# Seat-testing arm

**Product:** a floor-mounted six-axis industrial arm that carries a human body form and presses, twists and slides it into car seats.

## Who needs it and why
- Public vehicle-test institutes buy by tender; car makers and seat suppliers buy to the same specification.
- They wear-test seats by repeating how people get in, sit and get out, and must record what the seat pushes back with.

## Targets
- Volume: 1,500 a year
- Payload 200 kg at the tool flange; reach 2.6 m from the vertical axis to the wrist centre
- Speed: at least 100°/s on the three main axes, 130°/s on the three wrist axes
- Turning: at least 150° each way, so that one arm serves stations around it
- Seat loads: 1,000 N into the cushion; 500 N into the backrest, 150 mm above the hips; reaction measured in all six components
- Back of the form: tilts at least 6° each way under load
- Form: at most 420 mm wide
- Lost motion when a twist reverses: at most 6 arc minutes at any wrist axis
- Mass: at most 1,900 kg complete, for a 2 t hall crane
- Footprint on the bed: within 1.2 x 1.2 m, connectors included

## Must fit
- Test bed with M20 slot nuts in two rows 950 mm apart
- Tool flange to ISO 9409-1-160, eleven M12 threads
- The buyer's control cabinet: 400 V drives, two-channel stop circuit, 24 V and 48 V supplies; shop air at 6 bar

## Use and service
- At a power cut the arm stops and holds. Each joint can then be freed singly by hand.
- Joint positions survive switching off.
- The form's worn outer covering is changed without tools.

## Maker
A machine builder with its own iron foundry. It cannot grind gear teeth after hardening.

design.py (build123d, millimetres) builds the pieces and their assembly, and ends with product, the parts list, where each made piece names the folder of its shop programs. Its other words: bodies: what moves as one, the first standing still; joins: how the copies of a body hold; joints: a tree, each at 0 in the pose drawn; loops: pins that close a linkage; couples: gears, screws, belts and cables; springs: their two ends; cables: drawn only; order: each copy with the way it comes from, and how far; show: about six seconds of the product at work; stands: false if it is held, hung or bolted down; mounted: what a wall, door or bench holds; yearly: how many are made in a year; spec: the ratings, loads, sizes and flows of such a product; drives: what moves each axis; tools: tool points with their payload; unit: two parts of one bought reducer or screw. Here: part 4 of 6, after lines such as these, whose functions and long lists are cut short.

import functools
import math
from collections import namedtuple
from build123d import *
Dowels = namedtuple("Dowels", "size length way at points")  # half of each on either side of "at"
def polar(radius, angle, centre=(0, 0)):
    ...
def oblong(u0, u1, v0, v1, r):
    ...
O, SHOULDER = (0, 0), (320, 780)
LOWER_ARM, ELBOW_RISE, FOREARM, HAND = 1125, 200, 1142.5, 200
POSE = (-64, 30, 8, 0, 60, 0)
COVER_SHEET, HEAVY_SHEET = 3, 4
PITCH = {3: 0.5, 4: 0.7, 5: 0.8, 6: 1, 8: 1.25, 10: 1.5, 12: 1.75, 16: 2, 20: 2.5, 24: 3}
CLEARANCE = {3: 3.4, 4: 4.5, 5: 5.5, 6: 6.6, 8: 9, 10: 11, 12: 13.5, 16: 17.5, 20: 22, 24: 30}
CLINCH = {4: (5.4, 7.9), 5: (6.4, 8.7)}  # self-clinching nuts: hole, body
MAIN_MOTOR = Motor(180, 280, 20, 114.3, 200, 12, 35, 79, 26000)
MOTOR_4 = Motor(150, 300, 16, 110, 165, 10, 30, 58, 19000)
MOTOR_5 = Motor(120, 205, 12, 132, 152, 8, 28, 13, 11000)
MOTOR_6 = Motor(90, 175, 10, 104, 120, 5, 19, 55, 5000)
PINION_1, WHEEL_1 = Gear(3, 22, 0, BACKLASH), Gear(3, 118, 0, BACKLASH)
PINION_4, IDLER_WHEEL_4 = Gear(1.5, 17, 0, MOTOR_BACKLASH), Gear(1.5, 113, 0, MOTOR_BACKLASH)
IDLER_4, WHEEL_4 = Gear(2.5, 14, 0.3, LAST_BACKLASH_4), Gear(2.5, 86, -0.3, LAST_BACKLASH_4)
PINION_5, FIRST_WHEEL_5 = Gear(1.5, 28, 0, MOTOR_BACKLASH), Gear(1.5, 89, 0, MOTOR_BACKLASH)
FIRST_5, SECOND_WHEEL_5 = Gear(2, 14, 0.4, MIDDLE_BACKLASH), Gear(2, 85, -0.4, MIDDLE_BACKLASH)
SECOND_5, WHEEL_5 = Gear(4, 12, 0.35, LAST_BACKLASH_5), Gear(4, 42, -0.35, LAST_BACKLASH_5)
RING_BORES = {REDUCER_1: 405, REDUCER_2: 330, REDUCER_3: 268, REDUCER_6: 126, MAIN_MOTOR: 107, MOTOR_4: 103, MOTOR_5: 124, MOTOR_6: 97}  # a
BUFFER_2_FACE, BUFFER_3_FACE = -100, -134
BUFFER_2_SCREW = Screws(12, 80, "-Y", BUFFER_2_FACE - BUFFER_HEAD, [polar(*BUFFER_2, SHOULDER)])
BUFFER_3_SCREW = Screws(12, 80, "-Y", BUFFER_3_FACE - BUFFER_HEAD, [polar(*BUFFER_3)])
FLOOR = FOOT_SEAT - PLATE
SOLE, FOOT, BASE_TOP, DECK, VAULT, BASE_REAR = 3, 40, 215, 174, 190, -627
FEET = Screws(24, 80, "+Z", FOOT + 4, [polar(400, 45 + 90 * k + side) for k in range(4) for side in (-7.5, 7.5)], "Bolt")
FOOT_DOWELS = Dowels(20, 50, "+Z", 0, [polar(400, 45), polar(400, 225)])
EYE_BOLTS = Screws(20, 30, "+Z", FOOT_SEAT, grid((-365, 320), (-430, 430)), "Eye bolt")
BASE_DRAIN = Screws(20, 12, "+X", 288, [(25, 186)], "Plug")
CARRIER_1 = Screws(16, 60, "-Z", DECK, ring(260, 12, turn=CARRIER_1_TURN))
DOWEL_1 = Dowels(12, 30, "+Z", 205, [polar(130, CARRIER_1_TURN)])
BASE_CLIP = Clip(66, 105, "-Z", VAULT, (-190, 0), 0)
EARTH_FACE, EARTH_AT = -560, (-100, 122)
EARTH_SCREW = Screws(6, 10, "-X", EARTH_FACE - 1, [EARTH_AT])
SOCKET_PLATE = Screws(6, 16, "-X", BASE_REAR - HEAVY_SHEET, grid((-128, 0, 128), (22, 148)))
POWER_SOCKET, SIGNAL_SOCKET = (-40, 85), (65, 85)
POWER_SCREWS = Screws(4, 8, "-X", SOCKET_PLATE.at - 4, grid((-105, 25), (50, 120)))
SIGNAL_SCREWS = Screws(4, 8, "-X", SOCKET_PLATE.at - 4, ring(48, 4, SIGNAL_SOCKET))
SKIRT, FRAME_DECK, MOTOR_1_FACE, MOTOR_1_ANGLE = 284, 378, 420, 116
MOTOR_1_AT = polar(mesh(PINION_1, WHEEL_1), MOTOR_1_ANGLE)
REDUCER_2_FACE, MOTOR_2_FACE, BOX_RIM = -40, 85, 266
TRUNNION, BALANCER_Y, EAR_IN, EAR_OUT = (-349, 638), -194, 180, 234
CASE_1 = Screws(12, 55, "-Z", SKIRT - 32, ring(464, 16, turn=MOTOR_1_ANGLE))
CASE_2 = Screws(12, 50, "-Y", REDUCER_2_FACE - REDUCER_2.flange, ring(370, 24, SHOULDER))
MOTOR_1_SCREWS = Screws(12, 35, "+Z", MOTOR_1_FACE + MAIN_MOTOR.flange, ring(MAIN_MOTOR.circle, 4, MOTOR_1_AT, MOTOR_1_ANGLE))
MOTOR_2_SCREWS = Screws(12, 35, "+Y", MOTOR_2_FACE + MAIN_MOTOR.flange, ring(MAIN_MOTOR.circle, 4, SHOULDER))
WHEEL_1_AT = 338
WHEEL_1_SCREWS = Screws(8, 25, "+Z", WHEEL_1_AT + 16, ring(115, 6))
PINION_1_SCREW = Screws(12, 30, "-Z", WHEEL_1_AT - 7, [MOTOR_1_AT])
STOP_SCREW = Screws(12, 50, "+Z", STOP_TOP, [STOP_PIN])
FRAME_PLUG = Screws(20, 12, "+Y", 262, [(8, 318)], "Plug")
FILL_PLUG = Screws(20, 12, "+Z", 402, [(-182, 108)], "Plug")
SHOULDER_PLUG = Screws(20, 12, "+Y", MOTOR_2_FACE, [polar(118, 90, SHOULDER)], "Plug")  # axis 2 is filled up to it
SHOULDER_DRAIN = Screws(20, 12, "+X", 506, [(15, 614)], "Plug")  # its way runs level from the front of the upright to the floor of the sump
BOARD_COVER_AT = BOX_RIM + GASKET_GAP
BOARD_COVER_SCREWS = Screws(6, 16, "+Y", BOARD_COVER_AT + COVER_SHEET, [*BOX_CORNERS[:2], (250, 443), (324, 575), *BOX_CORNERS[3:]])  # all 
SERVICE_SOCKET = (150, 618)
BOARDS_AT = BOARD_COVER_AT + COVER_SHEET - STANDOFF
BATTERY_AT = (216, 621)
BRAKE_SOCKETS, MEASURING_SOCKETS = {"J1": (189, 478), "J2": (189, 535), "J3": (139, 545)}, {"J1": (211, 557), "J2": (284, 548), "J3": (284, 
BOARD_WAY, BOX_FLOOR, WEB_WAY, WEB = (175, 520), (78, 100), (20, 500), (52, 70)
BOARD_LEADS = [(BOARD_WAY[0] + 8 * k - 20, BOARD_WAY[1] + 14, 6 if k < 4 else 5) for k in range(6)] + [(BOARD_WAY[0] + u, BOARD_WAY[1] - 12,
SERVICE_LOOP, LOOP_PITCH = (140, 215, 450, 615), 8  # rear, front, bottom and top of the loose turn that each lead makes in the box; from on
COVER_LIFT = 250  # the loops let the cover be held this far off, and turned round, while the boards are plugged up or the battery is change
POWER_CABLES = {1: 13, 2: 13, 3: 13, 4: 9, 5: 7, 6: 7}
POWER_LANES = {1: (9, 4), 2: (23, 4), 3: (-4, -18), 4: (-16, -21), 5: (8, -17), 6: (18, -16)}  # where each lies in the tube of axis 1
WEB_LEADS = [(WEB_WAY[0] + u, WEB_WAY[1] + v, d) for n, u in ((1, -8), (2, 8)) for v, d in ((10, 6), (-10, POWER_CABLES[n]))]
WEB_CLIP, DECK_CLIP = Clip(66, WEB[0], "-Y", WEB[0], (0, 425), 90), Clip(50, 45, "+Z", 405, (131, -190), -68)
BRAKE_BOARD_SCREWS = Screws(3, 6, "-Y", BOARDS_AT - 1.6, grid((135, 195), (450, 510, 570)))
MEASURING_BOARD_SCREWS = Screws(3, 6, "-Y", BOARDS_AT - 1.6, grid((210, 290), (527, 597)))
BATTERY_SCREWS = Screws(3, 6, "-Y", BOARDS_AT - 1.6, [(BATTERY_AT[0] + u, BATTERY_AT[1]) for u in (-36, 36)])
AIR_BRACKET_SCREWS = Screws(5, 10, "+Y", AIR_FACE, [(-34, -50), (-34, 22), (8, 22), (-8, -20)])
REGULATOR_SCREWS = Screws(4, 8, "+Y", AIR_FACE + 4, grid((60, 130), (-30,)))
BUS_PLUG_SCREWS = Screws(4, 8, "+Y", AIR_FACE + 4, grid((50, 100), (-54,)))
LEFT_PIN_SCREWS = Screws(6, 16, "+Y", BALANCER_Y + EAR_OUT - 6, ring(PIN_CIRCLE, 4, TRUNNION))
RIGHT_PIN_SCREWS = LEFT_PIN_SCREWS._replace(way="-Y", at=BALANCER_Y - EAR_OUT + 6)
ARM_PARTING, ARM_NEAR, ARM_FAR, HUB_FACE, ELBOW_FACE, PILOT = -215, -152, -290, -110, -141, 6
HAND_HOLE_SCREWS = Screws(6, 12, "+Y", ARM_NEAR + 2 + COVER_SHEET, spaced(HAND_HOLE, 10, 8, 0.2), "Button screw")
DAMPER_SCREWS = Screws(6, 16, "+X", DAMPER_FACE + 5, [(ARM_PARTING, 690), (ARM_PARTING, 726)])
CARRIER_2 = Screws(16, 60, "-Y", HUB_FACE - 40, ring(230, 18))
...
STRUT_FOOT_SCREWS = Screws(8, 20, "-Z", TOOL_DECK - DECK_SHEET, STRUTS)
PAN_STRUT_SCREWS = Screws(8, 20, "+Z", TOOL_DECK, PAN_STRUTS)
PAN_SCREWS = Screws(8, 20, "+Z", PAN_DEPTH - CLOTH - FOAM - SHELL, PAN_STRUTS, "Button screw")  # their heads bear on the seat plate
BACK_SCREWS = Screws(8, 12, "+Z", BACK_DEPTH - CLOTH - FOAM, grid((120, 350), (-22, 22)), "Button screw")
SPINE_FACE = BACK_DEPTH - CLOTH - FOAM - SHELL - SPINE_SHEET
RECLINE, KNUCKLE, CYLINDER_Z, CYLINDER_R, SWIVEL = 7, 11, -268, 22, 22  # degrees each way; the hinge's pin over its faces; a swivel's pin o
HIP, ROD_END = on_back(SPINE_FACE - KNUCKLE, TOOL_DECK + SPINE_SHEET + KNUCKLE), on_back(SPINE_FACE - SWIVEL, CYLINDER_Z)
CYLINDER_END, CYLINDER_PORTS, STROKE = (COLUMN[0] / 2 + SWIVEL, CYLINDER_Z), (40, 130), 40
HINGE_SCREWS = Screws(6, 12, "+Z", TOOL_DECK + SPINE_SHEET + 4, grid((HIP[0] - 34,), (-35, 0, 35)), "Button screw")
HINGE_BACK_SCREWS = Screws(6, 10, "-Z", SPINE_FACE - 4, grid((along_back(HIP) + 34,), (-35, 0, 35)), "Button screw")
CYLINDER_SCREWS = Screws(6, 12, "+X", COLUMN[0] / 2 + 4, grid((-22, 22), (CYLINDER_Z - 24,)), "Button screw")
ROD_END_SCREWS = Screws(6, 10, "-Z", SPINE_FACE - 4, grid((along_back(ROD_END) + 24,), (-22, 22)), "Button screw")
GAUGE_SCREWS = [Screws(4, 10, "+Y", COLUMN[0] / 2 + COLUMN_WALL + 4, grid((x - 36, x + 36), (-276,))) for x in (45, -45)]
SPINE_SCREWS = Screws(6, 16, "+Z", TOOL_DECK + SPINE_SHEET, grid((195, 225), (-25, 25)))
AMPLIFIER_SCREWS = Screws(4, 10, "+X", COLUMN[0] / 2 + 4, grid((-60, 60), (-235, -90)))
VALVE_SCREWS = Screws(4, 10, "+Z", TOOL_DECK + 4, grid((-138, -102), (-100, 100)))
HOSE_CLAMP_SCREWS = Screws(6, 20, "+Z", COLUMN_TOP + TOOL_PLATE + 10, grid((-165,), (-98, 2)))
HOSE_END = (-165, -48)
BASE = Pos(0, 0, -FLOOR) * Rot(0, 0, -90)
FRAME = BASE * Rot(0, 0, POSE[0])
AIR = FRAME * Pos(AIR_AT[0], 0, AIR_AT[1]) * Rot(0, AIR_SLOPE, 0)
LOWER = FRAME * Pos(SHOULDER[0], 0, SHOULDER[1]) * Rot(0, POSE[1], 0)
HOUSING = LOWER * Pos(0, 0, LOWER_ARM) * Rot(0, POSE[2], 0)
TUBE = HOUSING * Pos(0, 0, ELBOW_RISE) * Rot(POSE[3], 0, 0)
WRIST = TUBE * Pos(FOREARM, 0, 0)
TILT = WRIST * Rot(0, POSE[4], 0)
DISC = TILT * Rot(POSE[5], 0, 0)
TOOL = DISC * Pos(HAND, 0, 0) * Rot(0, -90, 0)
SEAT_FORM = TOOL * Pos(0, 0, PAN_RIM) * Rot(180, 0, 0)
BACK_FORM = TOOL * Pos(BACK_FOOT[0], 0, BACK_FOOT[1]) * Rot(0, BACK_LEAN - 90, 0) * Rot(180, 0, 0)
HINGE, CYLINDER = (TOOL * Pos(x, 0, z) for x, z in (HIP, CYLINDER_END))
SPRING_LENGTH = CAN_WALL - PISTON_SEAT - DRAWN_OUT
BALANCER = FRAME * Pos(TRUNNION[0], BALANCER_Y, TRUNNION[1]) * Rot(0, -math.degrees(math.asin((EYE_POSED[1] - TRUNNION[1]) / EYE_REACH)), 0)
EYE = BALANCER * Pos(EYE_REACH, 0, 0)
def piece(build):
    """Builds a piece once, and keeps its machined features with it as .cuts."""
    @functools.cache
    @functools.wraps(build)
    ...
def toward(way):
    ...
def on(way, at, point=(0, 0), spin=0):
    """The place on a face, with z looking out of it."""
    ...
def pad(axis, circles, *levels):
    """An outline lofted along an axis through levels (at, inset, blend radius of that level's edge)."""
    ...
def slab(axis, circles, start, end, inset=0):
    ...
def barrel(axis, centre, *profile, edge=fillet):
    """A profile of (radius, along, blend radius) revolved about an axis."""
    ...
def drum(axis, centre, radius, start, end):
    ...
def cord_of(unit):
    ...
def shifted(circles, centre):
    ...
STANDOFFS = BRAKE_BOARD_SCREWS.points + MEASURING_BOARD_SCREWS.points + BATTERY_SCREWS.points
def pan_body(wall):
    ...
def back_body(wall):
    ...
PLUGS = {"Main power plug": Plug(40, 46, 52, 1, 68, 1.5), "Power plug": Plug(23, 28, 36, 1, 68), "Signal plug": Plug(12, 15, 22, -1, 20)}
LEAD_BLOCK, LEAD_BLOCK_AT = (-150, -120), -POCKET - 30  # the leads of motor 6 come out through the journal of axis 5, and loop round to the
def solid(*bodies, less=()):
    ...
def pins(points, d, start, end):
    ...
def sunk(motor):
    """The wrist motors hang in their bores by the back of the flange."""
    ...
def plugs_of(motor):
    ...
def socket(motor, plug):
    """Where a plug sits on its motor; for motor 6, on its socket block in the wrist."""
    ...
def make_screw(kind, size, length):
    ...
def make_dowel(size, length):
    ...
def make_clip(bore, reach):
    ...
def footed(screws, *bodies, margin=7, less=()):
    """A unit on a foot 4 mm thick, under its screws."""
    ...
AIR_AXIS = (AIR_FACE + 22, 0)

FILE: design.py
@piece
def make_hose_flange():
    holes = [drum("X", p, 2.25, BOX_X[1], HOSE_FLANGE_SCREWS.at) for p in HOSE_FLANGE_SCREWS.points]
    return solid(slab("X", shifted(oblong(-58, 58, -58, 58, 6), HOSE_AT), BOX_X[1], HOSE_FLANGE_SCREWS.at), less=[drum("X", HOSE_AT, HOSE / 2 + 0.5, BOX_X[1], HOSE_FLANGE_SCREWS.at), *holes])


@piece
def make_hose_clamp():
    foot, top = COLUMN_TOP + TOOL_PLATE, HOSE_CLAMP_SCREWS.at
    return solid(slab("Z", [(*p, 13) for p in HOSE_CLAMP_SCREWS.points], foot, top), barrel("Z", HOSE_END, (0, foot), (40, foot), (40, foot + 46, 5), (0, foot + 46)),
                 less=[drum("Z", HOSE_END, HOSE / 2 + 0.5, foot, foot + 46), *pins(HOSE_CLAMP_SCREWS.points, 6.6, foot, top)])


@piece
def make_power_supply():
    return footed(SUPPLY_SCREWS, slab("Z", oblong(-232, -138, -50, 100, 4), SUPPLY_SCREWS.at, SUPPLY_SCREWS.at + 110))


@piece
def make_force_recorder():
    return footed(RECORDER_SCREWS, slab("Z", oblong(-87, 77, -70, 120, 4), RECORDER_SCREWS.at, RECORDER_SCREWS.at + 120))


@piece
def make_force_sensor():
    top, foot = -ADAPTER, -ADAPTER - SENSOR
    return solid(barrel("Z", O, (0, foot), (65, foot, 1), (65, top, 1), (0, top), edge=chamfer), drum("X", (0, top - SENSOR / 2), 8, -82, -55),
                 less=[*pins(SENSOR_TOP_SCREWS.points, 8, top - 15, top), *pins(SENSOR_FOOT_SCREWS.points, 8, foot, foot + 16),
                       *pins(SENSOR_TOP_DOWELS.points, 6, top - 7, top), *pins(SENSOR_FOOT_DOWELS.points, 6, foot, foot + 7)])


@piece
def make_amplifier():
    x = AMPLIFIER_SCREWS.at
    return footed(AMPLIFIER_SCREWS, slab("X", oblong(-36, 36, -215, -115, 5), x, x + 58), pad("X", oblong(-52, 52, -232, -94, 6), (x + 56, 0), (x + 120, 1, 3)))


@piece
def make_valve_island():
    """Bus node, pressure regulator and 5/3 valve."""
    z = VALVE_SCREWS.at
    return footed(VALVE_SCREWS, slab("Z", oblong(-145, -95, -90, 90, 3), z, z + 40), *[slab("Z", oblong(-178, -92, y - 27, y + 27, 3), z + 40, z + 82) for y in (-60, 0, 60)])


@piece
def make_pressure_sensor():
    (x0, z), (x1, _) = GAUGE_SCREWS[0].points
    y = GAUGE_SCREWS[0].at
    return footed(GAUGE_SCREWS[0], slab("Y", oblong(x0 + 7, x1 - 7, z - 21, z + 21, 3), y - 4, y + 26), less=[slab("Y", oblong(x0 + 16, x1 - 16, z - 6, z + 14, 1), y + 25, y + 26)])


def hinge_leaf(screws, pin, knuckles):
    """A leaf 4 thick, with its knuckles round the pin."""
    side, x = float(screws.way[0] + "1"), screws.points[0][0]
    reach = math.copysign(1, x - pin[0])
    leaf = slab("Z", oblong(*sorted((pin[0] + 13 * reach, x + 10 * reach)), -48, 48, 3), screws.at - 4 * side, screws.at)
    eyes = [slab("Y", [(*pin, 9), (pin[0] + 18 * reach, screws.at - 2 * side, 1.5)], *span) for span in knuckles]
    return solid(leaf, *eyes, less=pins(screws.points, CLEARANCE[screws.size], screws.at - 5, screws.at + 5))


@piece
def make_hinge_fixed_leaf():
    return solid(hinge_leaf(HINGE_SCREWS, HIP, [(-44, -22), (22, 44)]), drum("Y", HIP, 5, -44, 44))


@piece
def make_hinge_moving_leaf():
    pin = (along_back(HIP), SPINE_FACE - KNUCKLE)
    return solid(hinge_leaf(HINGE_BACK_SCREWS, pin, [(-21.9, 21.9)]), less=[drum("Y", pin, 5.03, -22, 22)])


@piece
def make_swivel_foot():
    """Its pin lies on the y axis."""
    screws = CYLINDER_SCREWS._replace(at=4 - SWIVEL, points=[(y, z - CYLINDER_Z) for y, z in CYLINDER_SCREWS.points])
    ears = [slab("Y", [(0, 0, 11), (2 - SWIVEL, 13, 1), (2 - SWIVEL, -26, 1)], y, y + 5) for y in (-13, 8)]
    return footed(screws, slab("X", oblong(-29, 29, -28, 16, 3), -SWIVEL, screws.at), *ears, drum("Y", O, 5, -14, 14))


def swivel_eye(x, reach):
    return slab("Y", [(x, 0, 11), (x + reach, 0, 9)], -7.9, 7.9) - drum("Y", (x, 0), 5.03, -8, 8)


@piece
def make_cylinder_barrel():
    fittings = [drum("Y", (x, 0), 6, 15, CYLINDER_R + 12) for x in CYLINDER_PORTS]
    return solid(swivel_eye(0, 22), barrel("X", O, (0, 26), (CYLINDER_R, 26, 2), (CYLINDER_R, 144, 2), (14, 144), (14, 156), (0, 156)), *fittings,
                 less=[drum("X", O, 20, 75 - STROKE / 2, 95 + STROKE / 2), drum("X", O, 8.03, 110, 156)])


@piece
def make_cylinder_rod():
    end = math.dist(CYLINDER_END, ROD_END)
    return solid(drum("X", O, 19.95, 75, 95), drum("X", O, 8, 90, end - 30), drum("X", O, 12, end - 44, end - 20), swivel_eye(end, -20))


def hem(body, circles):
    wall = CLOTH + FOAM + SHELL
    return solid(pad("Z", circles, (-HEM, -HEM, 1.5), (HEM_GRIP, 1 - HEM)), less=[pad("Z", circles, (-HEM, wall + HEM - 0.5), (HEM_GRIP, wall + HEM + 0.5)), body(0.2) - body(wall - 0.2)])


@piece
def make_seat_hem():
    return hem(pan_body, PAN)


@piece
def make_back_hem():
    return solid(hem(back_body, BACK), less=[slab("Z", oblong(-400, 0, -300, 300, 0), -10, 20)])


# ================================================================ Where the pieces sit
def bearing_of(a, b):
    p = (a.inverse() * b).position
    return math.degrees(math.atan2(p.Y, p.X))


def meshed(gear, place, mate, mate_place):
    """The mate's place, turned until its teeth lie in the gear's gaps."""
    same = Plane(place).z_dir.dot(Plane(mate_place).z_dir)
    phase = same * gear.teeth * bearing_of(place, mate_place)
    return mate_place * Rot(0, 0, bearing_of(mate_place, place) - (180 - phase % 360) / mate.teeth)


def up(z):
    return Pos(0, 0, z)


def over(z):
    return Pos(0, 0, z) * Rot(180, 0, 0)


MOTORS = {1: MAIN_MOTOR, 2: MAIN_MOTOR, 3: MAIN_MOTOR, 4: MOTOR_4, 5: MOTOR_5, 6: MOTOR_6}
STATORS = {1: FRAME * on("+Z", MOTOR_1_FACE, MOTOR_1_AT, MOTOR_1_ANGLE - 90), 2: FRAME * on("+Y", MOTOR_2_FACE, SHOULDER, 180), 3: HOUSING * on("+Y", MOTOR_3_FACE),
           4: HOUSING * on("+X", MOTOR_4_FACE, MOTOR_4_AT, 90), 5: WRIST * on("-Y", MOTOR_5_FACE, MOTOR_5_AT), 6: TILT * on("-X", MOTOR_6_FACE)}
CASES = {1: FRAME * on("-Z", SKIRT, O, -MOTOR_1_ANGLE), 2: FRAME * on("-Y", REDUCER_2_FACE, SHOULDER), 3: HOUSING * on("-Y", REDUCER_3_FACE), 6: TILT * on("+X", REDUCER_6_FACE)}
CENTRE_WHEEL = FRAME * up(WHEEL_1_AT)
AT_PINION_1 = meshed(WHEEL_1, CENTRE_WHEEL, PINION_1, FRAME * on("+Z", WHEEL_1_AT - 2, MOTOR_1_AT))
AT_WHEEL_4 = TUBE * on("-X", REAR_BEARING_AT)
AT_IDLER_4 = meshed(WHEEL_4, AT_WHEEL_4, IDLER_4, HOUSING * on("-X", IDLER_4_FROM, IDLER_4_AT))
AT_PINION_4 = meshed(IDLER_WHEEL_4, AT_IDLER_4, PINION_4, STATORS[4] * over(-MOTOR_4.shaft_length))
AT_WHEEL_5 = TILT * on("+Y", TILT_SIDE - PILOT)
AT_SECOND_5 = meshed(WHEEL_5, AT_WHEEL_5, SECOND_5, WRIST * on("+Y", IDLER_5_FROM, SECOND_5_AT))
AT_FIRST_5 = meshed(SECOND_WHEEL_5, AT_SECOND_5, FIRST_5, WRIST * on("+Y", FIRST_5_FROM, FIRST_5_AT))
AT_PINION_5 = meshed(FIRST_WHEEL_5, AT_FIRST_5, PINION_5, STATORS[5] * over(-MOTOR_5.shaft_length))
ROTORS = {**STATORS, 1: AT_PINION_1 * up(MOTOR_1_FACE - WHEEL_1_AT + 2), 4: AT_PINION_4 * over(-MOTOR_4.shaft_length), 5: AT_PINION_5 * over(-MOTOR_5.shaft_length)}
IDLER_BEARINGS = [AT_IDLER_4, AT_IDLER_4 * over(IDLER_4_LENGTH), AT_SECOND_5, AT_SECOND_5 * over(IDLER_5_LENGTH)]
SLEEVE_SEATS = [HOUSING * on("-X", IDLER_4_FROM, IDLER_4_SEAT), HOUSING * on("+X", IDLER_4_TO, IDLER_4_SEAT), WRIST * on("+Y", IDLER_5_FROM, SECOND_5_SEAT), WRIST * on("-Y", IDLER_5_TO, SECOND_5_SEAT)]
SLEEVES = [place * Rot(0, 0, bearing_of(place, shaft)) for place, shaft in zip(SLEEVE_SEATS, IDLER_BEARINGS)]
FIRST_BEARINGS = [AT_FIRST_5, AT_FIRST_5 * over(FIRST_5_LENGTH)]
AT_PINION_BEARING = HOUSING * on("+X", IDLER_4_TO, MOTOR_4_AT)
SIDES = (("+Y", 1), ("-Y", -1))
TILT_BEARINGS = [WRIST * on(way, side * TILT_BEARING_AT) for way, side in SIDES]
BUFFERS = [FRAME * on("-Y", BUFFER_2_FACE, *BUFFER_2_SCREW.points), HOUSING * on("-Y", BUFFER_3_FACE, *BUFFER_3_SCREW.points)]
TRUNNIONS = [FRAME * on(way, BALANCER_Y + side * EAR_OUT, TRUNNION) for way, side in SIDES]
GUIDE = BALANCER * on("+X", CAN_NOSE)
SPRING_FOOT = BALANCER * on("+X", CAN_WALL - SPRING_LENGTH)
PLUG_PLACES = {plug: {n: (WRIST if n == 6 else STATORS[n]) * socket(MOTORS[n], plug) for n in MOTORS if plug in plugs_of(MOTORS[n])} for plug in PLUGS}

# Every set of screws and dowels, by the body that carries it and the frame it is drawn in.
# Screws in reducers and gears are of class 12.9, in zinc flake; all threads are set with locking compound, which also seals those that pass a cover; not listed as joins
FASTENED = [
    ("base", BASE, [FEET, FOOT_DOWELS, EYE_BOLTS, BASE_DRAIN, CARRIER_1, DOWEL_1, SOCKET_PLATE, POWER_SCREWS, SIGNAL_SCREWS, EARTH_SCREW]),
    ("frame", FRAME, [CASE_1, CASE_2, MOTOR_1_SCREWS, MOTOR_2_SCREWS, STOP_SCREW, FRAME_PLUG, FILL_PLUG, SHOULDER_PLUG, SHOULDER_DRAIN, BOARD_COVER_SCREWS, BRAKE_BOARD_SCREWS, MEASURING_BOARD_SCREWS,
                      BATTERY_SCREWS, LEFT_PIN_SCREWS, RIGHT_PIN_SCREWS, BUFFER_2_SCREW]),
    ("frame", AIR, [AIR_BRACKET_SCREWS, REGULATOR_SCREWS, BUS_PLUG_SCREWS]),
    ("centre wheel", FRAME, [WHEEL_1_SCREWS]),
    ("rotor 1", FRAME, [PINION_1_SCREW]),
    ("lower arm", LOWER, [CARRIER_2, CARRIER_3, DOWEL_2, DOWEL_3, HAND_HOLE_SCREWS, DAMPER_SCREWS, EYE_PIN_SCREW]),
    ("balancer", BALANCER, [END_PLATE_SCREWS, END_CAP_SCREWS, GUIDE_SCREWS]),
    ("balancer rod", EYE, [PISTON_SCREW]),
    ("arm housing", HOUSING, [CASE_3, MOTOR_3_SCREWS, MOTOR_4_SCREWS, GEAR_COVER_SCREWS, GEAR_COVER_DOWELS, ELBOW_PLUGS, GEAR_COVER_PLUGS, CLAMP_BRACKET_SCREWS, CLAMP_SCREWS, TRAY_SCREWS,
                              LID_SCREWS, PANEL_SCREWS, HOSE_FLANGE_SCREWS, SUPPLY_SCREWS, RECORDER_SCREWS, BUFFER_3_SCREW, *SLEEVE_4_SCREWS]),
    ("forearm", TUBE, [WHEEL_4_SCREWS, WINDOW_SCREWS, WRIST_SCREWS, WRIST_DOWEL, WHEEL_4_DOWEL]),
    ("forearm", WRIST, [GEAR_SIDE_SCREWS, CABLE_SIDE_SCREWS, SIDE_DOWELS, WRIST_PLUGS, MOTOR_5_SCREWS, LEAD_BLOCK_SCREWS, *SLEEVE_5_SCREWS]),
    ("tilt", TILT, [WHEEL_5_SCREWS, WHEEL_5_DOWELS, *TILT_PLUGS, JOURNAL_SCREWS, TILT_CAP_SCREWS, MOTOR_6_SCREWS, CASE_6]),
    ("tool", DISC, [DISC_SCREWS]),
    ("tool", TOOL, [ADAPTER_SCREWS, TOOL_DOWEL, SENSOR_TOP_SCREWS, SENSOR_FOOT_SCREWS, COLUMN_TOP_SCREWS, COLUMN_FOOT_SCREWS, STRUT_TOP_SCREWS, STRUT_FOOT_SCREWS, PAN_STRUT_SCREWS,
                    SENSOR_TOP_DOWELS, SENSOR_FOOT_DOWELS, SPINE_SCREWS, HINGE_SCREWS, CYLINDER_SCREWS, *GAUGE_SCREWS, AMPLIFIER_SCREWS, VALVE_SCREWS, HOSE_CLAMP_SCREWS]),
    ("tool", SEAT_FORM, [PAN_SCREWS]),
    ("back", BACK_FORM, [BACK_SCREWS, HINGE_BACK_SCREWS, ROD_END_SCREWS]),
]
FASTENERS = {}  # piece: [(set, body, place)]
for body_name, drawn_in, sets in FASTENED:
    for one in sets:
        dowel = isinstance(one, Dowels)
        FASTENERS.setdefault(f"Dowel {one.size}x{one.length}" if dowel else f"{one.kind} M{one.size}x{one.length}", []).extend(
            (one, body_name, drawn_in * on(one.way, one.at, p) * up(-one.length / 2 * dowel)) for p in one.points)

# clinch nuts: the sheet that holds them, their screws, and how far they lie under the heads
NUTS = {size: [] for size in CLINCH}  # size: [(sheet, set, place)]
for sheet, drawn_in, one, grip in (
        ("Board cover-1", AIR, AIR_BRACKET_SCREWS, HEAVY_SHEET + COVER_SHEET), ("Box body-1", HOUSING, LID_SCREWS._replace(points=LIP_POINTS), 2 * BOX_SHEET),
        ("Box body-1", HOUSING, SUPPLY_SCREWS, 4 + BOX_SHEET), ("Box body-1", HOUSING, RECORDER_SCREWS, 4 + BOX_SHEET), ("Box body-1", HOUSING, HOSE_FLANGE_SCREWS, 16 + BOX_SHEET),
        *((f"Box panel-{n}", HOUSING, screws._replace(points=PANEL_POINTS[2 - n::2]), more + 2 * BOX_SHEET) for n in (1, 2) for screws, more in ((LID_SCREWS, 0), (PANEL_SCREWS, TRAY)))):
    NUTS[one.size] += [(sheet, one, drawn_in * on(one.way, one.at, p) * over(-grip)) for p in one.points]

CLIPS = {}  # piece: [(clip, body, place)]
for body_name, drawn_in, sets in (("base", BASE, [BASE_CLIP]), ("frame", FRAME, [WEB_CLIP, DECK_CLIP]), ("lower arm", LOWER, ARM_CLIPS), ("arm housing", HOUSING, [POST_CLIP]), ("forearm", TUBE, [TUBE_CLIP])):
    for one in sets:
        CLIPS.setdefault(f"Clip {one.bore}x{one.reach}", []).append((one, body_name, drawn_in * on(*one[2:])))


def clips(name):
    return [place * make_clip(one.bore, one.reach) for one, _, place in CLIPS[name]]


def fasteners(name):
    one = FASTENERS[name][0][0]
    part = make_dowel(one.size, one.length) if isinstance(one, Dowels) else make_screw(one.kind, one.size, one.length)
    return [place * part for *_, place in FASTENERS[name]]


# ================================================================ Cables
def point(frame, *p):
    return [round(v, 3) for v in (frame * Pos(*p)).position]


def heading(frame, way):
    return [round(v, 6) for v in (frame * Pos(toward(way) if isinstance(way, str) else way)).position - frame.position]


CARRIED = [(BASE, "base"), (FRAME, "frame"), (AIR, "frame"), (LOWER, "lower arm"), (HOUSING, "arm housing"), (TUBE, "forearm"), (WRIST, "forearm"), (TILT, "tilt"), (TOOL, "tool"),
           (CYLINDER, "cylinder")]
MOTOR_BODIES = {1: "frame", 2: "frame", 3: "arm housing", 4: "arm housing", 5: "forearm", 6: "forearm"}


def via(frame, *points):
    """Corners of a cable's way, each on the body that carries it."""
    return [(next(body for other, body in CARRIED if other is frame), Vector(point(frame, *p))) for p in points]


def strand(way, across, u, v):
    """One cable of a bundle: u beside its middle toward "across", and v square to that."""
    points, side, found = [p for _, p in way], Vector(across), []
    for k, (body, p) in enumerate(way):
        along = sum(((b - a).normalized() for a, b in zip(points[max(k - 1, 0):k + 1], points[max(k, 1):k + 2])), Vector()).normalized()
        side = (side - along * side.dot(along)).normalized()
        found.append((body, p + side * u + along.cross(side) * v))
    return found


def cable(d, colour, way, sweep=14):
    """Rounds each corner with a radius of up to sweep diameters."""
    legs = [b - a for (_, a), (_, b) in zip(way, way[1:])]
    bends = [0, *(math.tan(math.radians(a.get_angle(b)) / 2) for a, b in zip(legs, legs[1:])), 0]
    room = [leg.length / max(a + b, 1e-6) for leg, a, b in zip(legs, bends, bends[1:])]
    through = []
    for k, (body, corner) in enumerate(way):
        setback = bends[k] * min(sweep * d, *room[max(k - 1, 0):k + 1])
        for n, side in ((k - 1, -1), (k, 1)):
            if 0 <= n < len(legs):
                p = corner + legs[n].normalized() * side * setback
                if through and (p - through[-1][1]).length < d / 2:
                    if len(through) == 1:
                        continue
                    through.pop()
                through.append((body, p, legs[n].normalized()))
    return {"d": d, "finish": colour + " rubber", "through": [[body, [round(v, 2) for v in p], [round(v, 4) for v in t]] for body, p, t in through]}


def into_plug(n, plug, lead):
    return [(MOTOR_BODIES[n], Vector(point(PLUG_PLACES[plug][n], 0, 0, PLUGS[plug].length + out))) for out in (lead, 0)]


def from_board(at, lead):
    """From a socket on the back of a board, once round the box as a service loop, and through the grommet to the back of the upright"""
    (x, z, _), (rear, front, bottom, top), resolver = BOARD_LEADS[lead], SERVICE_LOOP, lead < len(MOTORS)
    y = BOX_FLOOR[1] + LOOP_PITCH * (3 + (len(MOTORS) - 1 - lead) % len(BOARD_LEADS))
    loop = [(front, bottom), (rear, bottom), (rear, top), (front, top)] if resolver else [(at[0], top), (rear, top), (rear, bottom), (front, bottom)]
    return via(FRAME, (at[0], BOARDS_AT - 4, at[1]), *((u, y, v) for u, v in (at, *loop, (x, z))), (x, BOX_FLOOR[1] + 2, z), (x, -70, z))


def from_socket(u, v, start=None):
    """From the power socket or another start, through the base, and up the tube in axis 1"""
    z, (x, side) = POWER_SOCKET[1], polar(v, POSE[0] + 90, polar(u, POSE[0]))
    start = start or (POWER_SOCKET[0] + 1.5 * side, z - x)
    return via(BASE, (POWER_SCREWS.at + 28, *start), (-400, *start), (-240, side, z - x), (x, side, z - x), (x, side, DECK - 10))


# the harness enters and leaves the lower arm along axes 2 and 3, where it only twists
UP_THE_ARM = (via(FRAME, (SHOULDER[0], -400, 610), (SHOULDER[0], -400, SHOULDER[1])) + via(LOWER, (0, -230, 0), (0, -230, LOWER_ARM)) + via(HOUSING, (0, -385, 0), (60, -385, 170)))
TO_THE_WRIST = (via(HOUSING, (184, 305, 325), (194, 318, 150), (110, 362, 45), (-70, 366, 12), (-128, 366, 5), (-160, 130, 2), (-215, *CLAMP_AT[1:]), (-400, 120, 2), (-425, 110, 100), (-385, 0, ELBOW_RISE))
                + via(TUBE, (-250, 0, 0)) + via(WRIST, (-560, 0, 0)))
HOSE_WAY = (via(HOUSING, (BOX_X[1] - BOX_SHEET, *HOSE_AT), (HOSE_FLANGE_SCREWS.at + 12, *HOSE_AT), (385, *HOSE_AT), (525, -150, 305), (745, -150, -165))
            + via(TOOL, (-495, -55, -275), (*HOSE_END, -275), (*HOSE_END, COLUMN_TOP + TOOL_PLATE + 46)))


def up_the_arm(u, v):
    return strand(UP_THE_ARM, heading(FRAME, "+X"), 11 * u, 11 * v)


def to_motor(n, plug):
    """From the top of the frame's deck to a plug."""
    power = plug != "Signal plug"
    aside = POWER_CABLES[n] / 2 + 1.5 if power else -5
    if n < 3:
        x, z, _ = WEB_LEADS[2 * n - 2 + power]
        if n == 1:
            rise = [(x, 150, z), (80, 262, 520)] if power else [(x, 165, z), (42, 190, 600)]
        else:
            rise = [(x, 135, z), (22, 160, 640), (45, 220, 750)] if power else [(x, 110, z), (8, 150, 640), (28, 232, 750)]
        return via(FRAME, (x, WEB[0] - 1, z), (x, WEB[1] + 5, z), *rise) + into_plug(n, plug, 52 if n == 1 else 75 if power else 115)
    u = (-0.5, -1.5, 0.5, 1.5)[n - 3]
    x, z = POST_CLIP.at + POST_CLIP.reach + 11 * u, POST_CLIP.point[1] + aside
    way = [] if power else via(FRAME, (165 + 11 * u, -72, 445), (110 + 11 * u, -139, 445))
    way += via(FRAME, (210 + 11 * u, -385, 450 + aside)) + up_the_arm(u, 1.1 * (power - 1)) + via(HOUSING, (x, -230, z))
    if n == 3:
        return way + via(HOUSING, (x, 240, z), (225 + aside, 290, 240), (235 + aside, 312, 60)) + into_plug(n, plug, 75)
    if n == 4:
        return way + via(HOUSING, (x, 150, z)) + into_plug(n, plug, 55)
    way += via(HOUSING, (x, 200, z)) + strand(TO_THE_WRIST, heading(HOUSING, "+X"), 4.5 * (2 * n - 11), aside)
    side, length = PLUGS[plug].side, PLUGS[plug].length
    if n == 5:
        return way + via(WRIST, (-380, 0, 28 * side), (-380, -172, 30 * side)) + into_plug(n, plug, 77 - length)
    return way + via(WRIST, (-400, 0, 8 * side), (-400, LEAD_BLOCK_AT, 8 * side), (-280, LEAD_BLOCK_AT, 8 * side)) + into_plug(n, plug, 70 - length)


def cables():
    found = []
    for n in MOTORS:
        colour, (u, v) = "white" if n < 3 else "black", POWER_LANES[n]
        top = via(FRAME, (u, v, 440), (u, v, WEB_WAY[1] - 10)) if n < 3 else via(FRAME, (u, v, 418), (u, v, 446 + 2 * POWER_CABLES[n]), (u + 90, v - 70, 448 + POWER_CABLES[n]))
        found.append(cable(POWER_CABLES[n], colour, from_socket(u, v) + top + to_motor(n, plugs_of(MOTORS[n])[0])))
        x, z = MEASURING_SOCKETS[f"J{2 + (n > 3)}"]
        back = from_board((x, z + 6 * ((n - 1) % 3 - 1)), n - 1)
        found.append(cable(BOARD_LEADS[n - 1][2], colour, back + via(FRAME, *((WEB_WAY[0] + 16 * (n - 1.5), y, WEB_WAY[1] + 10) for y in (-70, -20))) * (n < 3) + to_motor(n, "Signal plug"), 20))
    # the leads of motor 6 twist along axis 5, and have a slack loop beside it
    loop = (via(TILT, (0, -MOTOR_6.across / 2, 0), (0, -120, 0))
            + via(WRIST, (0, -172, 0), (62, -168, 0), (48, -155, 62), (-45, -146, 64), (-85, LEAD_BLOCK_AT, 10), (LEAD_BLOCK[1], LEAD_BLOCK_AT, 10)))
    found += [cable(d, "black", strand(loop, heading(WRIST, "+Z"), aside, 0)) for d, aside in ((7, -4.5), (5, 4.5))]
    # the brake pairs, the 24 V for the brakes, and the measuring bus
    for k, (start, at) in enumerate(((None, BRAKE_SOCKETS["J2"]), (polar(5, 0, SIGNAL_SOCKET), BRAKE_SOCKETS["J1"]), (polar(5, 180, SIGNAL_SOCKET), MEASURING_SOCKETS["J1"]))):
        u, z = 10 * k - 22, 485 + 9 * k
        found.append(cable(7, "grey", from_socket(u, 0, start) + via(FRAME, (u, 0, z), (70, -70, z)) + from_board(at, 6 + k)[::-1]))
    for start, end in (((*SERVICE_SOCKET, BOARD_COVER_AT + COVER_SHEET - 8), BRAKE_SOCKETS["J3"]), ((*BATTERY_AT, BATTERY_SCREWS.at - 36), MEASURING_SOCKETS["J4"])):
        found.append(cable(4, "red", via(FRAME, (start[0], start[2], start[1]), (start[0], 200, start[1]), (end[0], 200, end[1]), (end[0], BOARDS_AT - 4, end[1]))))
    x, (y, z) = EARTH_FACE - 3, EARTH_AT
    found.append(cable(4, "green", via(BASE, (POWER_SCREWS.at + 28, 5, 96), (x, 5, 96), (x, -7, z), (x, y + 20, z))))
    # the tool's supply, Ethernet and air: from the bracket on the frame, up the arm, to the box and on through the hose
    y, unit_top, down = AIR_AXIS[0], SUPPLY_SCREWS.at + 110, lambda u, v: strand(HOSE_WAY, heading(HOUSING, "+Y"), u, v)[2:-2]
    found.append(cable(11, "black", via(AIR, (8, y, -82), (-30, y, -82)) + via(FRAME, (190, 400, 370), (30, 560, 285)) + via(BASE, (440, 380, 150), (250, 620, FLOOR + 6), (-300, 720, FLOOR + 6))))
    found.append(cable(8, "blue", via(AIR, (130, y + 17, -24), (130, y + 17, -70), (132, y + 32, -122)) + via(FRAME, (230, 400, 332), (50, 530, 275)) + via(BASE, (428, 364, 152), (238, 604, FLOOR + 4.5), (-300, 695, FLOOR + 4.5))))
    found.append(cable(6, "red", via(HOUSING, (-138, 25, 420), (-87, 25, 420))))
    found.append(cable(HOSE, "black", HOSE_WAY))

    def out_of_hose(u, v, *points):
        x, side = HOSE_END[0] + u, HOSE_END[1] + v
        return down(v, u) + via(TOOL, (x, side, -275), (x, side, 30), *points)

    valves = VALVE_SCREWS.at + 20
    ends = [via(HOUSING, (-185, *GLANDS[0]), (-185, GLANDS[0][0], unit_top)), via(HOUSING, (-40, *GLANDS[1]), (-40, GLANDS[1][0], unit_top + 10)),
            via(HOUSING, (100, *GLANDS[2]), (170, HOSE_AT[0] - 10, HOSE_AT[1])) + out_of_hose(0, -10, (-165, -150, 30), (-135, -150, -280), (-135, -124, -335), (-135, -124, valves), (-135, -90, valves))]
    for k, (start, end) in enumerate(zip(((120, y - 8, -82), (120, y + 8, -82), (165, y, 0)), ends)):
        feed = via(AIR, start, (start[0] + 70, *start[1:])) + via(FRAME, (470 + 11 * k, 100, 400), (390 + 11 * k, -370, 430))
        climb = via(HOUSING, (-60, -300, 300 + 11 * k), (-290, -190 + 11 * k, 350), (-350, -70 + 11 * k, 430), (-345, *GLANDS[k]), (BOX_X[0] - 28, *GLANDS[k]), (BOX_X[0] + 15, *GLANDS[k]))
        found.append(cable(8, "black", feed + up_the_arm(k - 1, 1.25) + climb + end))
    recorder = lambda y: via(HOUSING, (77, y, HOSE_AT[1]), (200, y, HOSE_AT[1]))
    found.append(cable(6, "black", recorder(HOSE_AT[0]) + out_of_hose(-10, 0, (-292, -48, 30), (-292, -35, -30), (-225, -20, -50), (-200, 40, -200), (-200, 40, valves + 22), (-200, 40, valves), (-145, 40, valves))))
    found.append(cable(6, "black", recorder(HOSE_AT[0] + 9) + out_of_hose(6, 9, (-120, -135, 30), (-100, -135, -150), (95, -135, -150), (130, -135, -150), (130, -36, -150))))
    # air from the valve through a pressure sensor to each end of the cylinder, and the sensors' leads to the bus node
    for k, (screws, port) in enumerate(zip(GAUGE_SCREWS, CYLINDER_PORTS)):
        x, y, z = (screws.points[0][0] + screws.points[1][0]) / 2, screws.at + 10, screws.points[0][1]
        for d, colour, n in ((6, "blue", 2 * k), (4, "black", 2 * k + 1)):
            start, low, end = -138 + 12 * n, VALVE_SCREWS.at + 7 + 9 * n, x + 15 - 14 * (n % 2)
            found.append(cable(d, colour, via(TOOL, (start, 90, low), (start, y, low), (end, y, low), (end, y, z - 21))))
        high = z + 48 + 12 * k
        found.append(cable(6, "blue", via(TOOL, (x, y, z + 21), (x, y, high), (CYLINDER_END[0] + port, y, high)) + via(CYLINDER, (port, 70, 0), (port, CYLINDER_R + 12, 0))))
    sensor = -ADAPTER - SENSOR / 2
    found.append(cable(5, "black", via(TOOL, (-82, 0, sensor), (-118, 0, sensor), (-118, 105, sensor), (-118, 165, sensor), (-60, 135, -170), (95, 135, -170), (130, 135, -170), (130, 36, -170))))
    return found


# ================================================================ Order of assembly
def copies(name, *numbers):
    return [f"{name}-{n}" for n in numbers]


def put(names, frame, way, travel):
    return {"put": [names] if isinstance(names, str) else names, "from": heading(frame, way), "travel": travel}


def fasten(*sets, travel=0):
    """One step for each set of screws or dowels, or for each clip."""
    steps = []
    for one in sets:
        found = [(f"{name}-{k + 1}", place) for name, items in (FASTENERS | CLIPS).items() for k, (other, _, place) in enumerate(items) if other is one]
        steps.append(put([name for name, _ in found], found[0][1], "+Z", travel or one.length + 2))
    return steps


def singly(step):
    return [{**step, "put": [name]} for name in step["put"]]


def group(name, steps, frame, way, travel):
    return [{"group": name, "steps": steps}, put("@" + name, frame, way, travel)]


def first(*names):
    return {"put": list(names)}


def with_nuts(sheet):
    """A sheet, and its clinch nuts pressed in set by set."""
    sets = {}
    for size, items in NUTS.items():
        for k, (holder, screws, place) in enumerate(items):
            if holder == sheet:
                under_lips = screws.points == LIP_POINTS and {"put": [], "path": [heading(HOUSING, (0, 0, -10)), heading(HOUSING, (0, 300, 0))]}
                sets.setdefault(id(screws), under_lips or put([], place, "+Z", 3))["put"].append(f"Clinch nut M{size}-{k + 1}")
    return [first(sheet), *sets.values()]


def rings(name, n):
    return [f"{name} inner ring-{n}", f"{name} outer ring-{n}"]


def motor(n, part):
    return f"Main motor {part}-{n}" if n < 4 else f"Motor {n} {part}-1"


def plugs(n):
    return [f"{plug}-{list(PLUG_PLACES[plug]).index(n) + 1}" for plug in plugs_of(MOTORS[n])]


def motor_fixed(n):
    return [*(motor(n, part) for part in ("stator", "brake", "resolver", "O-ring")), *plugs(n) * (n < 6)]


def fit_motor(n, screws, travel, *pinion):
    unit = [first(*(motor(n, part) for part in ("stator", "rotor", "brake", "resolver"))), {"put": [motor(n, "O-ring")], "in_place": "opened"}, *pinion]
    return [*group(f"motor {n}", unit, STATORS[n], "-Z" if sunk(MOTORS[n]) else "+Z", travel), *singly(*fasten(screws))]


def plug_in(*numbers):
    return [put(plugs(n), PLUG_PLACES["Signal plug"][n], "+Z", 12) for n in numbers]


def reducer(n, *parts):
    return [f"Reducer {n} {part}-1" for part in parts]


def fit_reducer(n, screws, travel, *more):
    unit = [first(*reducer(n, "case", "carrier", "input")), {"put": reducer(n, "O-ring"), "in_place": "opened"}, *more]
    return [*group(f"reducer {n}", unit, CASES[n], "+Z", travel), *fasten(screws)]


def fit_idler(shaft, key, wheel, place, way, *shims):
    return group(shaft[:-2].lower(), [first(shaft), put(key, place, "+X", 8), put(wheel, place, way, 60), *(put(shim, place, "-Z", 18) for shim in shims)], place, "+Z", 70)


def fit_buffer(n, screw):
    place = BUFFERS[n - 1]
    return [*group(f"buffer {n}", [first(f"Buffer pin-{n}"), put(f"Buffer sleeve-{n}", place, "-Z", 90)], place, "+Z", 45), *fasten(screw)]

def order():
    # A press holds the springs down while the end plate is screwed on, and a jack behind the piston while the eye is pinned
    # The harness is drawn in before clips, grommets and covers close on it, and the gear cases are filled with oil last; neither has a step
    base = [first("Base-1"), put("Cable tube 1-1", BASE, "+Z", 40), *fasten(DOWEL_1, BASE_DRAIN), *fasten(BASE_CLIP, travel=200), put("Earth lug-1", BASE, "-X", 75), *fasten(EARTH_SCREW, travel=85)]
    turret = [first("Frame-1"), put("Axis 1 lip seal-1", FRAME, "-Z", 120),
              *fit_reducer(1, CASE_1, 100, put("Centre wheel-1", FRAME, "+Z", 10), *fasten(WHEEL_1_SCREWS), put("Carrier O-ring-1", FRAME, "-Z", 6)),
              *group("stop", [first("Stop pin-1"), put("Stop sleeve-1", FRAME, "-Z", 150)], FRAME, "-Z", 60), *fasten(STOP_SCREW, FRAME_PLUG, FILL_PLUG, SHOULDER_PLUG, SHOULDER_DRAIN), *fit_buffer(1, BUFFER_2_SCREW),
              *group("foot", base, FRAME, "-Z", 240), *fasten(CARRIER_1),
              *fasten(WEB_CLIP, DECK_CLIP, travel=12), put("Web grommet-1", FRAME, "+Y", 22), put("Board grommet-1", FRAME, "-Y", 140)]
    sockets = [first("Socket plate-1"), put(["Power socket-1", "Signal socket-1"], BASE, "-X", 30), *fasten(POWER_SCREWS, SIGNAL_SCREWS)]
    guide = [first("Rod guide-1"), put("Rod bush-1", GUIDE, "+Z", 60), put("Rod bush-2", GUIDE, "-Z", 60), put("Rod wiper-1", GUIDE, "+Z", 10)]
    rod = [first("Balancer rod-1"), put("Piston-1", EYE, "-X", 35), *fasten(PISTON_SCREW)]
    balancer = [first("Balancer housing-1"), put("Trunnion bush-1", BALANCER, "+Y", 25), put("Trunnion bush-2", BALANCER, "-Y", 25),
                *group("guide", guide, BALANCER, "+X", 135), *fasten(GUIDE_SCREWS), put([name + "-1" for name in SPRINGS], BALANCER, "-X", 525),
                *group("rod", rod, BALANCER, "-X", 650), put("End plate-1", BALANCER, "-X", 20), *fasten(END_PLATE_SCREWS), put("End cap-1", BALANCER, "-X", 20), *fasten(END_CAP_SCREWS),
                *group("eye", [first("Rod eye-1"), put(rings("Eye bearing", 1), EYE, "+Y", 35)], EYE, "+X", 30)]
    tilt = [first("Tilt housing-1"), *fit_motor(6, MOTOR_6_SCREWS, 220), *fit_reducer(6, CASE_6, 50), put("Tilt cap-1", TILT, "-X", 10), *fasten(TILT_CAP_SCREWS)]
    wrist = [first("Wrist housing-1"), put("Tilt buffer-1", WRIST, "+X", 320), put("Axis 5 lip seal-1", WRIST, "+Y", 80), put("Axis 5 lip seal-2", WRIST, "-Y", 80),
             put(rings("Tilt bearing", 1), WRIST, "+Y", 70), put(rings("Tilt bearing", 2), WRIST, "-Y", 70), *group("tilt unit", tilt, TILT, "+X", 260),
             put("Eccentric sleeve-3", WRIST, "+Y", 70), *fasten(SLEEVE_5_SCREWS[0], travel=70), put(rings("Idler bearing", 3), WRIST, "+Y", 70), put(rings("First idler bearing", 1), WRIST, "+Y", 70),
             *fasten(WHEEL_5_DOWELS, travel=95), put("Friction shim 5-1", WRIST, "+Y", 90), put("Wheel 5-1", WRIST, "+Y", 90), *fasten(WHEEL_5_SCREWS), put("Sealing cap-1", WRIST, "+Y", 10),
             put("Axis 5 shim-1", WRIST, "-Y", 50), put("Cable journal-1", WRIST, "-Y", 90), *fasten(JOURNAL_SCREWS), put("Grease seal-1", WRIST, "-Y", 45),
             put("Motor 6 socket block-1", WRIST, "-Y", 50), *fasten(LEAD_BLOCK_SCREWS, travel=60),
             *fit_motor(5, MOTOR_5_SCREWS, 260, put("Pinion 5-1", AT_PINION_5, "+Z", 35)),
             *fit_idler("First idler 5-1", "Key 8-2", "First wheel 5-1", AT_FIRST_5, "-Z"), *fit_idler("Second idler 5-1", "Key 10-1", "Second wheel 5-1", AT_SECOND_5, "+Z", "Idler shim-2"),
             put(rings("Idler bearing", 4), WRIST, "+Y", 20), put(rings("First idler bearing", 2), WRIST, "+Y", 20), *fasten(SIDE_DOWELS),
             *group("gear side", [first("Wrist gear cover-1"), put("Eccentric sleeve-4", WRIST, "-Y", 40), *fasten(SLEEVE_5_SCREWS[1], travel=40)], WRIST, "+Y", 40), *fasten(GEAR_SIDE_SCREWS, WRIST_PLUGS, *TILT_PLUGS),
             put("Turning disc-1", DISC, "+X", 10), *fasten(DISC_SCREWS)]
    forearm = [first("Forearm tube-1"), *fasten(WRIST_DOWEL), *group("wrist", wrist, TUBE, "+X", 30), *singly(*fasten(WRIST_SCREWS))]
    upper_arm = [first("Arm housing-1"), put(rings("Front bearing", 1), HOUSING, "+X", 70), put("Axis 4 lip seal-1", HOUSING, "+X", 20), *group("tube and wrist", forearm, HOUSING, "+X", 450),
                 put(rings("Rear bearing", 1), HOUSING, "-X", 70), put("Eccentric sleeve-1", HOUSING, "-X", 40), *fasten(SLEEVE_4_SCREWS[0], travel=40), put(rings("Idler bearing", 1), HOUSING, "-X", 40),
                 put("Idler shim-1", HOUSING, "-X", 30), put("Axis 4 shim-1", HOUSING, "-X", 30), *fasten(WHEEL_4_DOWEL), put("Friction shim 4-1", HOUSING, "-X", 30),
                 *group("wheel 4", [first("Wheel 4-1"), put("Cable tube 4-1", HOUSING, "-X", 30), put("Wheel 4 O-ring-1", HOUSING, "+X", 25)], HOUSING, "-X", 30), *fasten(WHEEL_4_SCREWS),
                 *fit_idler("Idler 4-1", "Key 8-1", "Idler wheel 4-1", AT_IDLER_4, "+Z"), *fit_motor(4, MOTOR_4_SCREWS, 160, put("Pinion 4-1", AT_PINION_4, "+Z", 35)), put(rings("Idler bearing", 2), HOUSING, "-X", 20),
                 put(rings("Pinion bearing", 1), HOUSING, "-X", 20), *fasten(GEAR_COVER_DOWELS),
                 *group("gear cover", [first("Gear cover-1"), put("Eccentric sleeve-2", HOUSING, "+X", 90), *fasten(SLEEVE_4_SCREWS[1], travel=90)], HOUSING, "-X", 110), *fasten(GEAR_COVER_SCREWS, GEAR_COVER_PLUGS),
                 put("Rear lip seal-1", HOUSING, "-X", 20), *fit_reducer(3, CASE_3, 150), *fasten(ELBOW_PLUGS), *fit_motor(3, MOTOR_3_SCREWS, 240), *fit_buffer(2, BUFFER_3_SCREW)]
    boards = [*with_nuts("Board cover-1"), put(copies("Standoff", *range(1, len(STANDOFFS) + 1)), FRAME, "+Y", 14), put(["Keypad-1", "Service socket-1"], FRAME, "+Y", 12),
              put(["Brake board-1", "Measuring board-1", "Battery-1"], FRAME, "-Y", 10), *fasten(BRAKE_BOARD_SCREWS, MEASURING_BOARD_SCREWS, BATTERY_SCREWS)]
    box = [first("Box tray-1"), *group("box body", with_nuts("Box body-1"), HOUSING, "+Z", 10), put(["Power supply-1", "Force recorder-1"], HOUSING, "+Z", 310), *fasten(SUPPLY_SCREWS, RECORDER_SCREWS),
           put(copies("Gland", 1, 2, 3), HOUSING, "-X", 12), put(copies("Gland nut", 1, 2, 3), HOUSING, "+X", 12), put("Hose flange-1", HOUSING, "+X", 10), *fasten(HOSE_FLANGE_SCREWS),
           *group("left panel", with_nuts("Box panel-1"), HOUSING, "+Y", 35), *group("right panel", with_nuts("Box panel-2"), HOUSING, "-Y", 35), *fasten(PANEL_SCREWS)]
    pan = [first("Seat plate-1"), put(copies("Strut", 7, 8, 9, 10), TOOL, "+Z", 10), *fasten(PAN_SCREWS), *(put(f"Seat {part}-1", TOOL, "-Z", 150) for part in ("shell", "foam", "cloth")), put("Seat hem-1", TOOL, "+Z", 20)]
    back = [first("Spine-1"), put(["Hinge fixed leaf-1", "Hinge moving leaf-1"], BACK_FORM, "-Z", 20), *fasten(HINGE_BACK_SCREWS), put("Spine foot-1", TOOL, "-Z", 20), *fasten(HINGE_SCREWS),
            put("Back shell-1", BACK_FORM, "+Z", 160), *fasten(BACK_SCREWS), put("Back foam-1", BACK_FORM, "+Z", 165), put("Back cloth-1", BACK_FORM, "+Z", 165), put("Back hem-1", BACK_FORM, "-Z", 20)]
    column = [first("Tool foot plate-1"), put(copies("Column plate", 1, 3), TOOL, "+Z", 10), put(copies("Column plate", 2, 4), TOOL, "+Z", 240), *fasten(COLUMN_FOOT_SCREWS),
              put(["Cylinder barrel-1", "Cylinder rod-1", *copies("Swivel foot", 1, 2)], TOOL, "+X", 30), *fasten(CYLINDER_SCREWS), put("Amplifier-1", TOOL, "+Z", 180), *fasten(AMPLIFIER_SCREWS),
              put(copies("Pressure sensor", 1, 2), TOOL, "+Y", 20), *fasten(*GAUGE_SCREWS)]
    form = [first("Tool deck-1"), put("Valve island-1", TOOL, "+Z", 30), *fasten(VALVE_SCREWS, travel=100), put(copies("Strut", 1, 2, 3, 4, 5, 6), TOOL, "+Z", 100), *fasten(STRUT_FOOT_SCREWS),
            *group("pan", pan, TOOL, "-Z", 20), *fasten(PAN_STRUT_SCREWS, travel=150), *group("back", back, TOOL, "+Z", 150), *fasten(SPINE_SCREWS, travel=150),
            {"group": "column", "steps": column}, {"put": ["@column"], "path": [heading(TOOL, (0, 0, 10)), heading(TOOL, (-450, 0, 0))]},
            *fasten(STRUT_TOP_SCREWS, travel=270), *singly(*fasten(ROD_END_SCREWS))]
    return [first("Floor plate-1"), *fasten(FOOT_DOWELS), *group("turret", turret, BASE, "+Z", 50), *singly(put(copies("Foot washer", *range(1, 9)), BASE, "+Z", 100)), *singly(*fasten(FEET, travel=170)), *fasten(EYE_BOLTS),
            *group("sockets", sockets, BASE, "-X", 30), *fasten(SOCKET_PLATE),
            *fit_reducer(2, CASE_2, 120), {**fasten(DOWEL_2)[0], "from": heading(LOWER, "-Y")}, put("Lower arm-1", LOWER, "-Y", 25), *fasten(CARRIER_2),
            *group("balancer unit", balancer, BALANCER, "-X", 180), put("Trunnion pin-1", FRAME, "+Y", 85), put("Trunnion pin-2", FRAME, "-Y", 85), *fasten(LEFT_PIN_SCREWS, RIGHT_PIN_SCREWS),
            put("Grease nipple-1", FRAME, "+Y", 25), put("Grease nipple-2", FRAME, "-Y", 25),
            put("Trunnion cap-1", FRAME, "+Y", 10), put("Trunnion cap-2", FRAME, "-Y", 10), put("Eye pin-1", LOWER, "-Y", 115), put("Eye sleeve-1", LOWER, "+Y", 48), *fasten(EYE_PIN_SCREW),
            *fit_motor(1, MOTOR_1_SCREWS, 110, put("Pinion 1-1", FRAME, "-Z", 70), put("Pinion washer-1", FRAME, "-Z", 10), *fasten(PINION_1_SCREW)), *fit_motor(2, MOTOR_2_SCREWS, 200),
            *fasten(DOWEL_3), *group("upper arm", upper_arm, HOUSING, "+Y", 40), *fasten(CARRIER_3),
            *plug_in(*MOTORS), *fasten(*ARM_CLIPS, TUBE_CLIP, travel=170), *fasten(POST_CLIP, travel=130),
            put("Wrist gasket-1", WRIST, "-Y", 10), put("Wrist cable cover-1", WRIST, "-Y", 40), *fasten(CABLE_SIDE_SCREWS), put("Window cover-1", TUBE, "+Y", 10), *fasten(WINDOW_SCREWS),
            put(["Hand hole cover-1", "Core plug-1", "Core plug-2"], LOWER, "+Y", 15), *fasten(HAND_HOLE_SCREWS), put("Damper-1", LOWER, "+X", 10), *fasten(DAMPER_SCREWS),
            put("Clamp bracket-1", HOUSING, "-X", 90), *fasten(CLAMP_BRACKET_SCREWS), put("Harness clamp-1", HOUSING, "-Z", 10), *fasten(CLAMP_SCREWS),
            put("Board cover gasket-1", FRAME, "+Y", 10), *group("boards", boards, FRAME, "+Y", COVER_LIFT), *fasten(BOARD_COVER_SCREWS),
            put("Air bracket-1", FRAME, "+Y", 15), *fasten(AIR_BRACKET_SCREWS), put(["Air regulator-1", "Bus plug-1"], FRAME, "+Y", 50), *fasten(REGULATOR_SCREWS, BUS_PLUG_SCREWS),
            put("Air coupling-1", AIR, "-X", 10), *group("box", box, HOUSING, "+Z", 100), *fasten(TRAY_SCREWS), put("Box lid-1", HOUSING, "+Z", 10), *fasten(LID_SCREWS),
            *group("sensor", [first("Tool adapter-1"), *fasten(SENSOR_TOP_DOWELS), put("Force sensor-1", TOOL, "-Z", 10), *fasten(SENSOR_TOP_SCREWS, TOOL_DOWEL)], TOOL, "-Z", 20), *fasten(ADAPTER_SCREWS),
            *group("top plate", [first("Tool top plate-1"), put("Hose clamp-1", TOOL, "+Z", 10), *fasten(HOSE_CLAMP_SCREWS, SENSOR_FOOT_DOWELS)], TOOL, "-Z", 60), *fasten(SENSOR_FOOT_SCREWS),
            *group("form", form, TOOL, "-Z", 200), *singly(*fasten(COLUMN_TOP_SCREWS))]


# ================================================================ Pieces, bodies and joints
WHITE, BLACK = "#e9e9e6 paint", "black paint"
IRON, CAST_ALUMINIUM, GEAR_STEEL, SHAFT_STEEL = "ductile iron", "aluminium A356", "case-hardening steel 16MnCr5", "alloy steel 42CrMo4"
MADE = {
    (IRON, WHITE): ["Base", "Frame", "Lower arm", "Arm housing", "Forearm tube", "Wrist housing", "Tilt housing", "Balancer housing", "Rod eye"],
    (CAST_ALUMINIUM, WHITE): ["Gear cover", "Wrist gear cover", "Wrist cable cover"],
    (GEAR_STEEL, "steel"): ["Pinion 1", "Wheel 4", "Idler 4", "Idler wheel 4", "Pinion 4", "Wheel 5", "Second idler 5", "Second wheel 5", "First idler 5", "First wheel 5", "Pinion 5"],
    (SHAFT_STEEL, "steel"): ["Centre wheel", "Eye pin", "Eye sleeve", "Turning disc", "Stop pin", "Buffer pin", "Cable journal"],
    (SHAFT_STEEL, "chrome"): ["Balancer rod"],
    (SHAFT_STEEL, WHITE): ["Trunnion pin"],
    ("steel C45", "steel"): ["Piston", "Pinion washer", "Cable tube 1", "Cable tube 4", "Eccentric sleeve"],
    (SHAFT_STEEL, "blackened steel"): list(SPRINGS),
    ("aluminium 6061-T6", WHITE): ["Rod guide", "End cap", "Tilt cap"],
    ("aluminium 6061-T6", "aluminium"): ["Tool top plate", "Tool foot plate", "Column plate", "Seat plate"],
    ("aluminium 6061-T6", BLACK): ["Tool adapter", "Strut"],
    ("aluminium 5052-H32", BLACK): ["Tool deck"],
    ("mild steel S235", "dark grey paint"): ["Floor plate"],
    ("mild steel S235", WHITE): ["End plate", "Socket plate", "Air bracket", "Clamp bracket"],
    ("mild steel S235", BLACK): ["Spine", "Spine foot", "Box tray"],
    ("steel DC01", WHITE): ["Board cover", "Hand hole cover", "Box body", "Box lid", "Box panel"],
    ("steel DC01", BLACK): ["Window cover"],
    ("rubber NBR", "black rubber"): ["Board cover gasket", "Wrist gasket"],
    ("ABS", "#9a9498 plastic"): ["Seat shell", "Back shell"],
    ("foam", "#e6e0c4 foam"): ["Seat foam", "Back foam"],
    ("fabric", "#e6e0c4 fabric"): ["Seat cloth", "Back cloth"],
    ("FR4", "green"): ["Brake board", "Measuring board"],
}


def thread(size, start, end, male=False, pitch=None):
    return {"male": male, "d": size, "pitch": pitch or PITCH[size], "from": list(start), "to": list(end)}


def threads(points, size, start, end):
    return [thread(size, (*p, start), (*p, end)) for p in points]


def bought(name, grams, finish="steel", material="steel", **more):
    return {"bought": name, "grams": grams, "finish": finish, "material": material, **more}


def spigot_ring(unit):
    bore, cord = RING_BORES[unit], cord_of(unit)
    return bought(f"NBR O-ring {bore} x {cord}, drawn as stretched", round(0.003 * bore * cord ** 2), "black rubber", "rubber NBR")
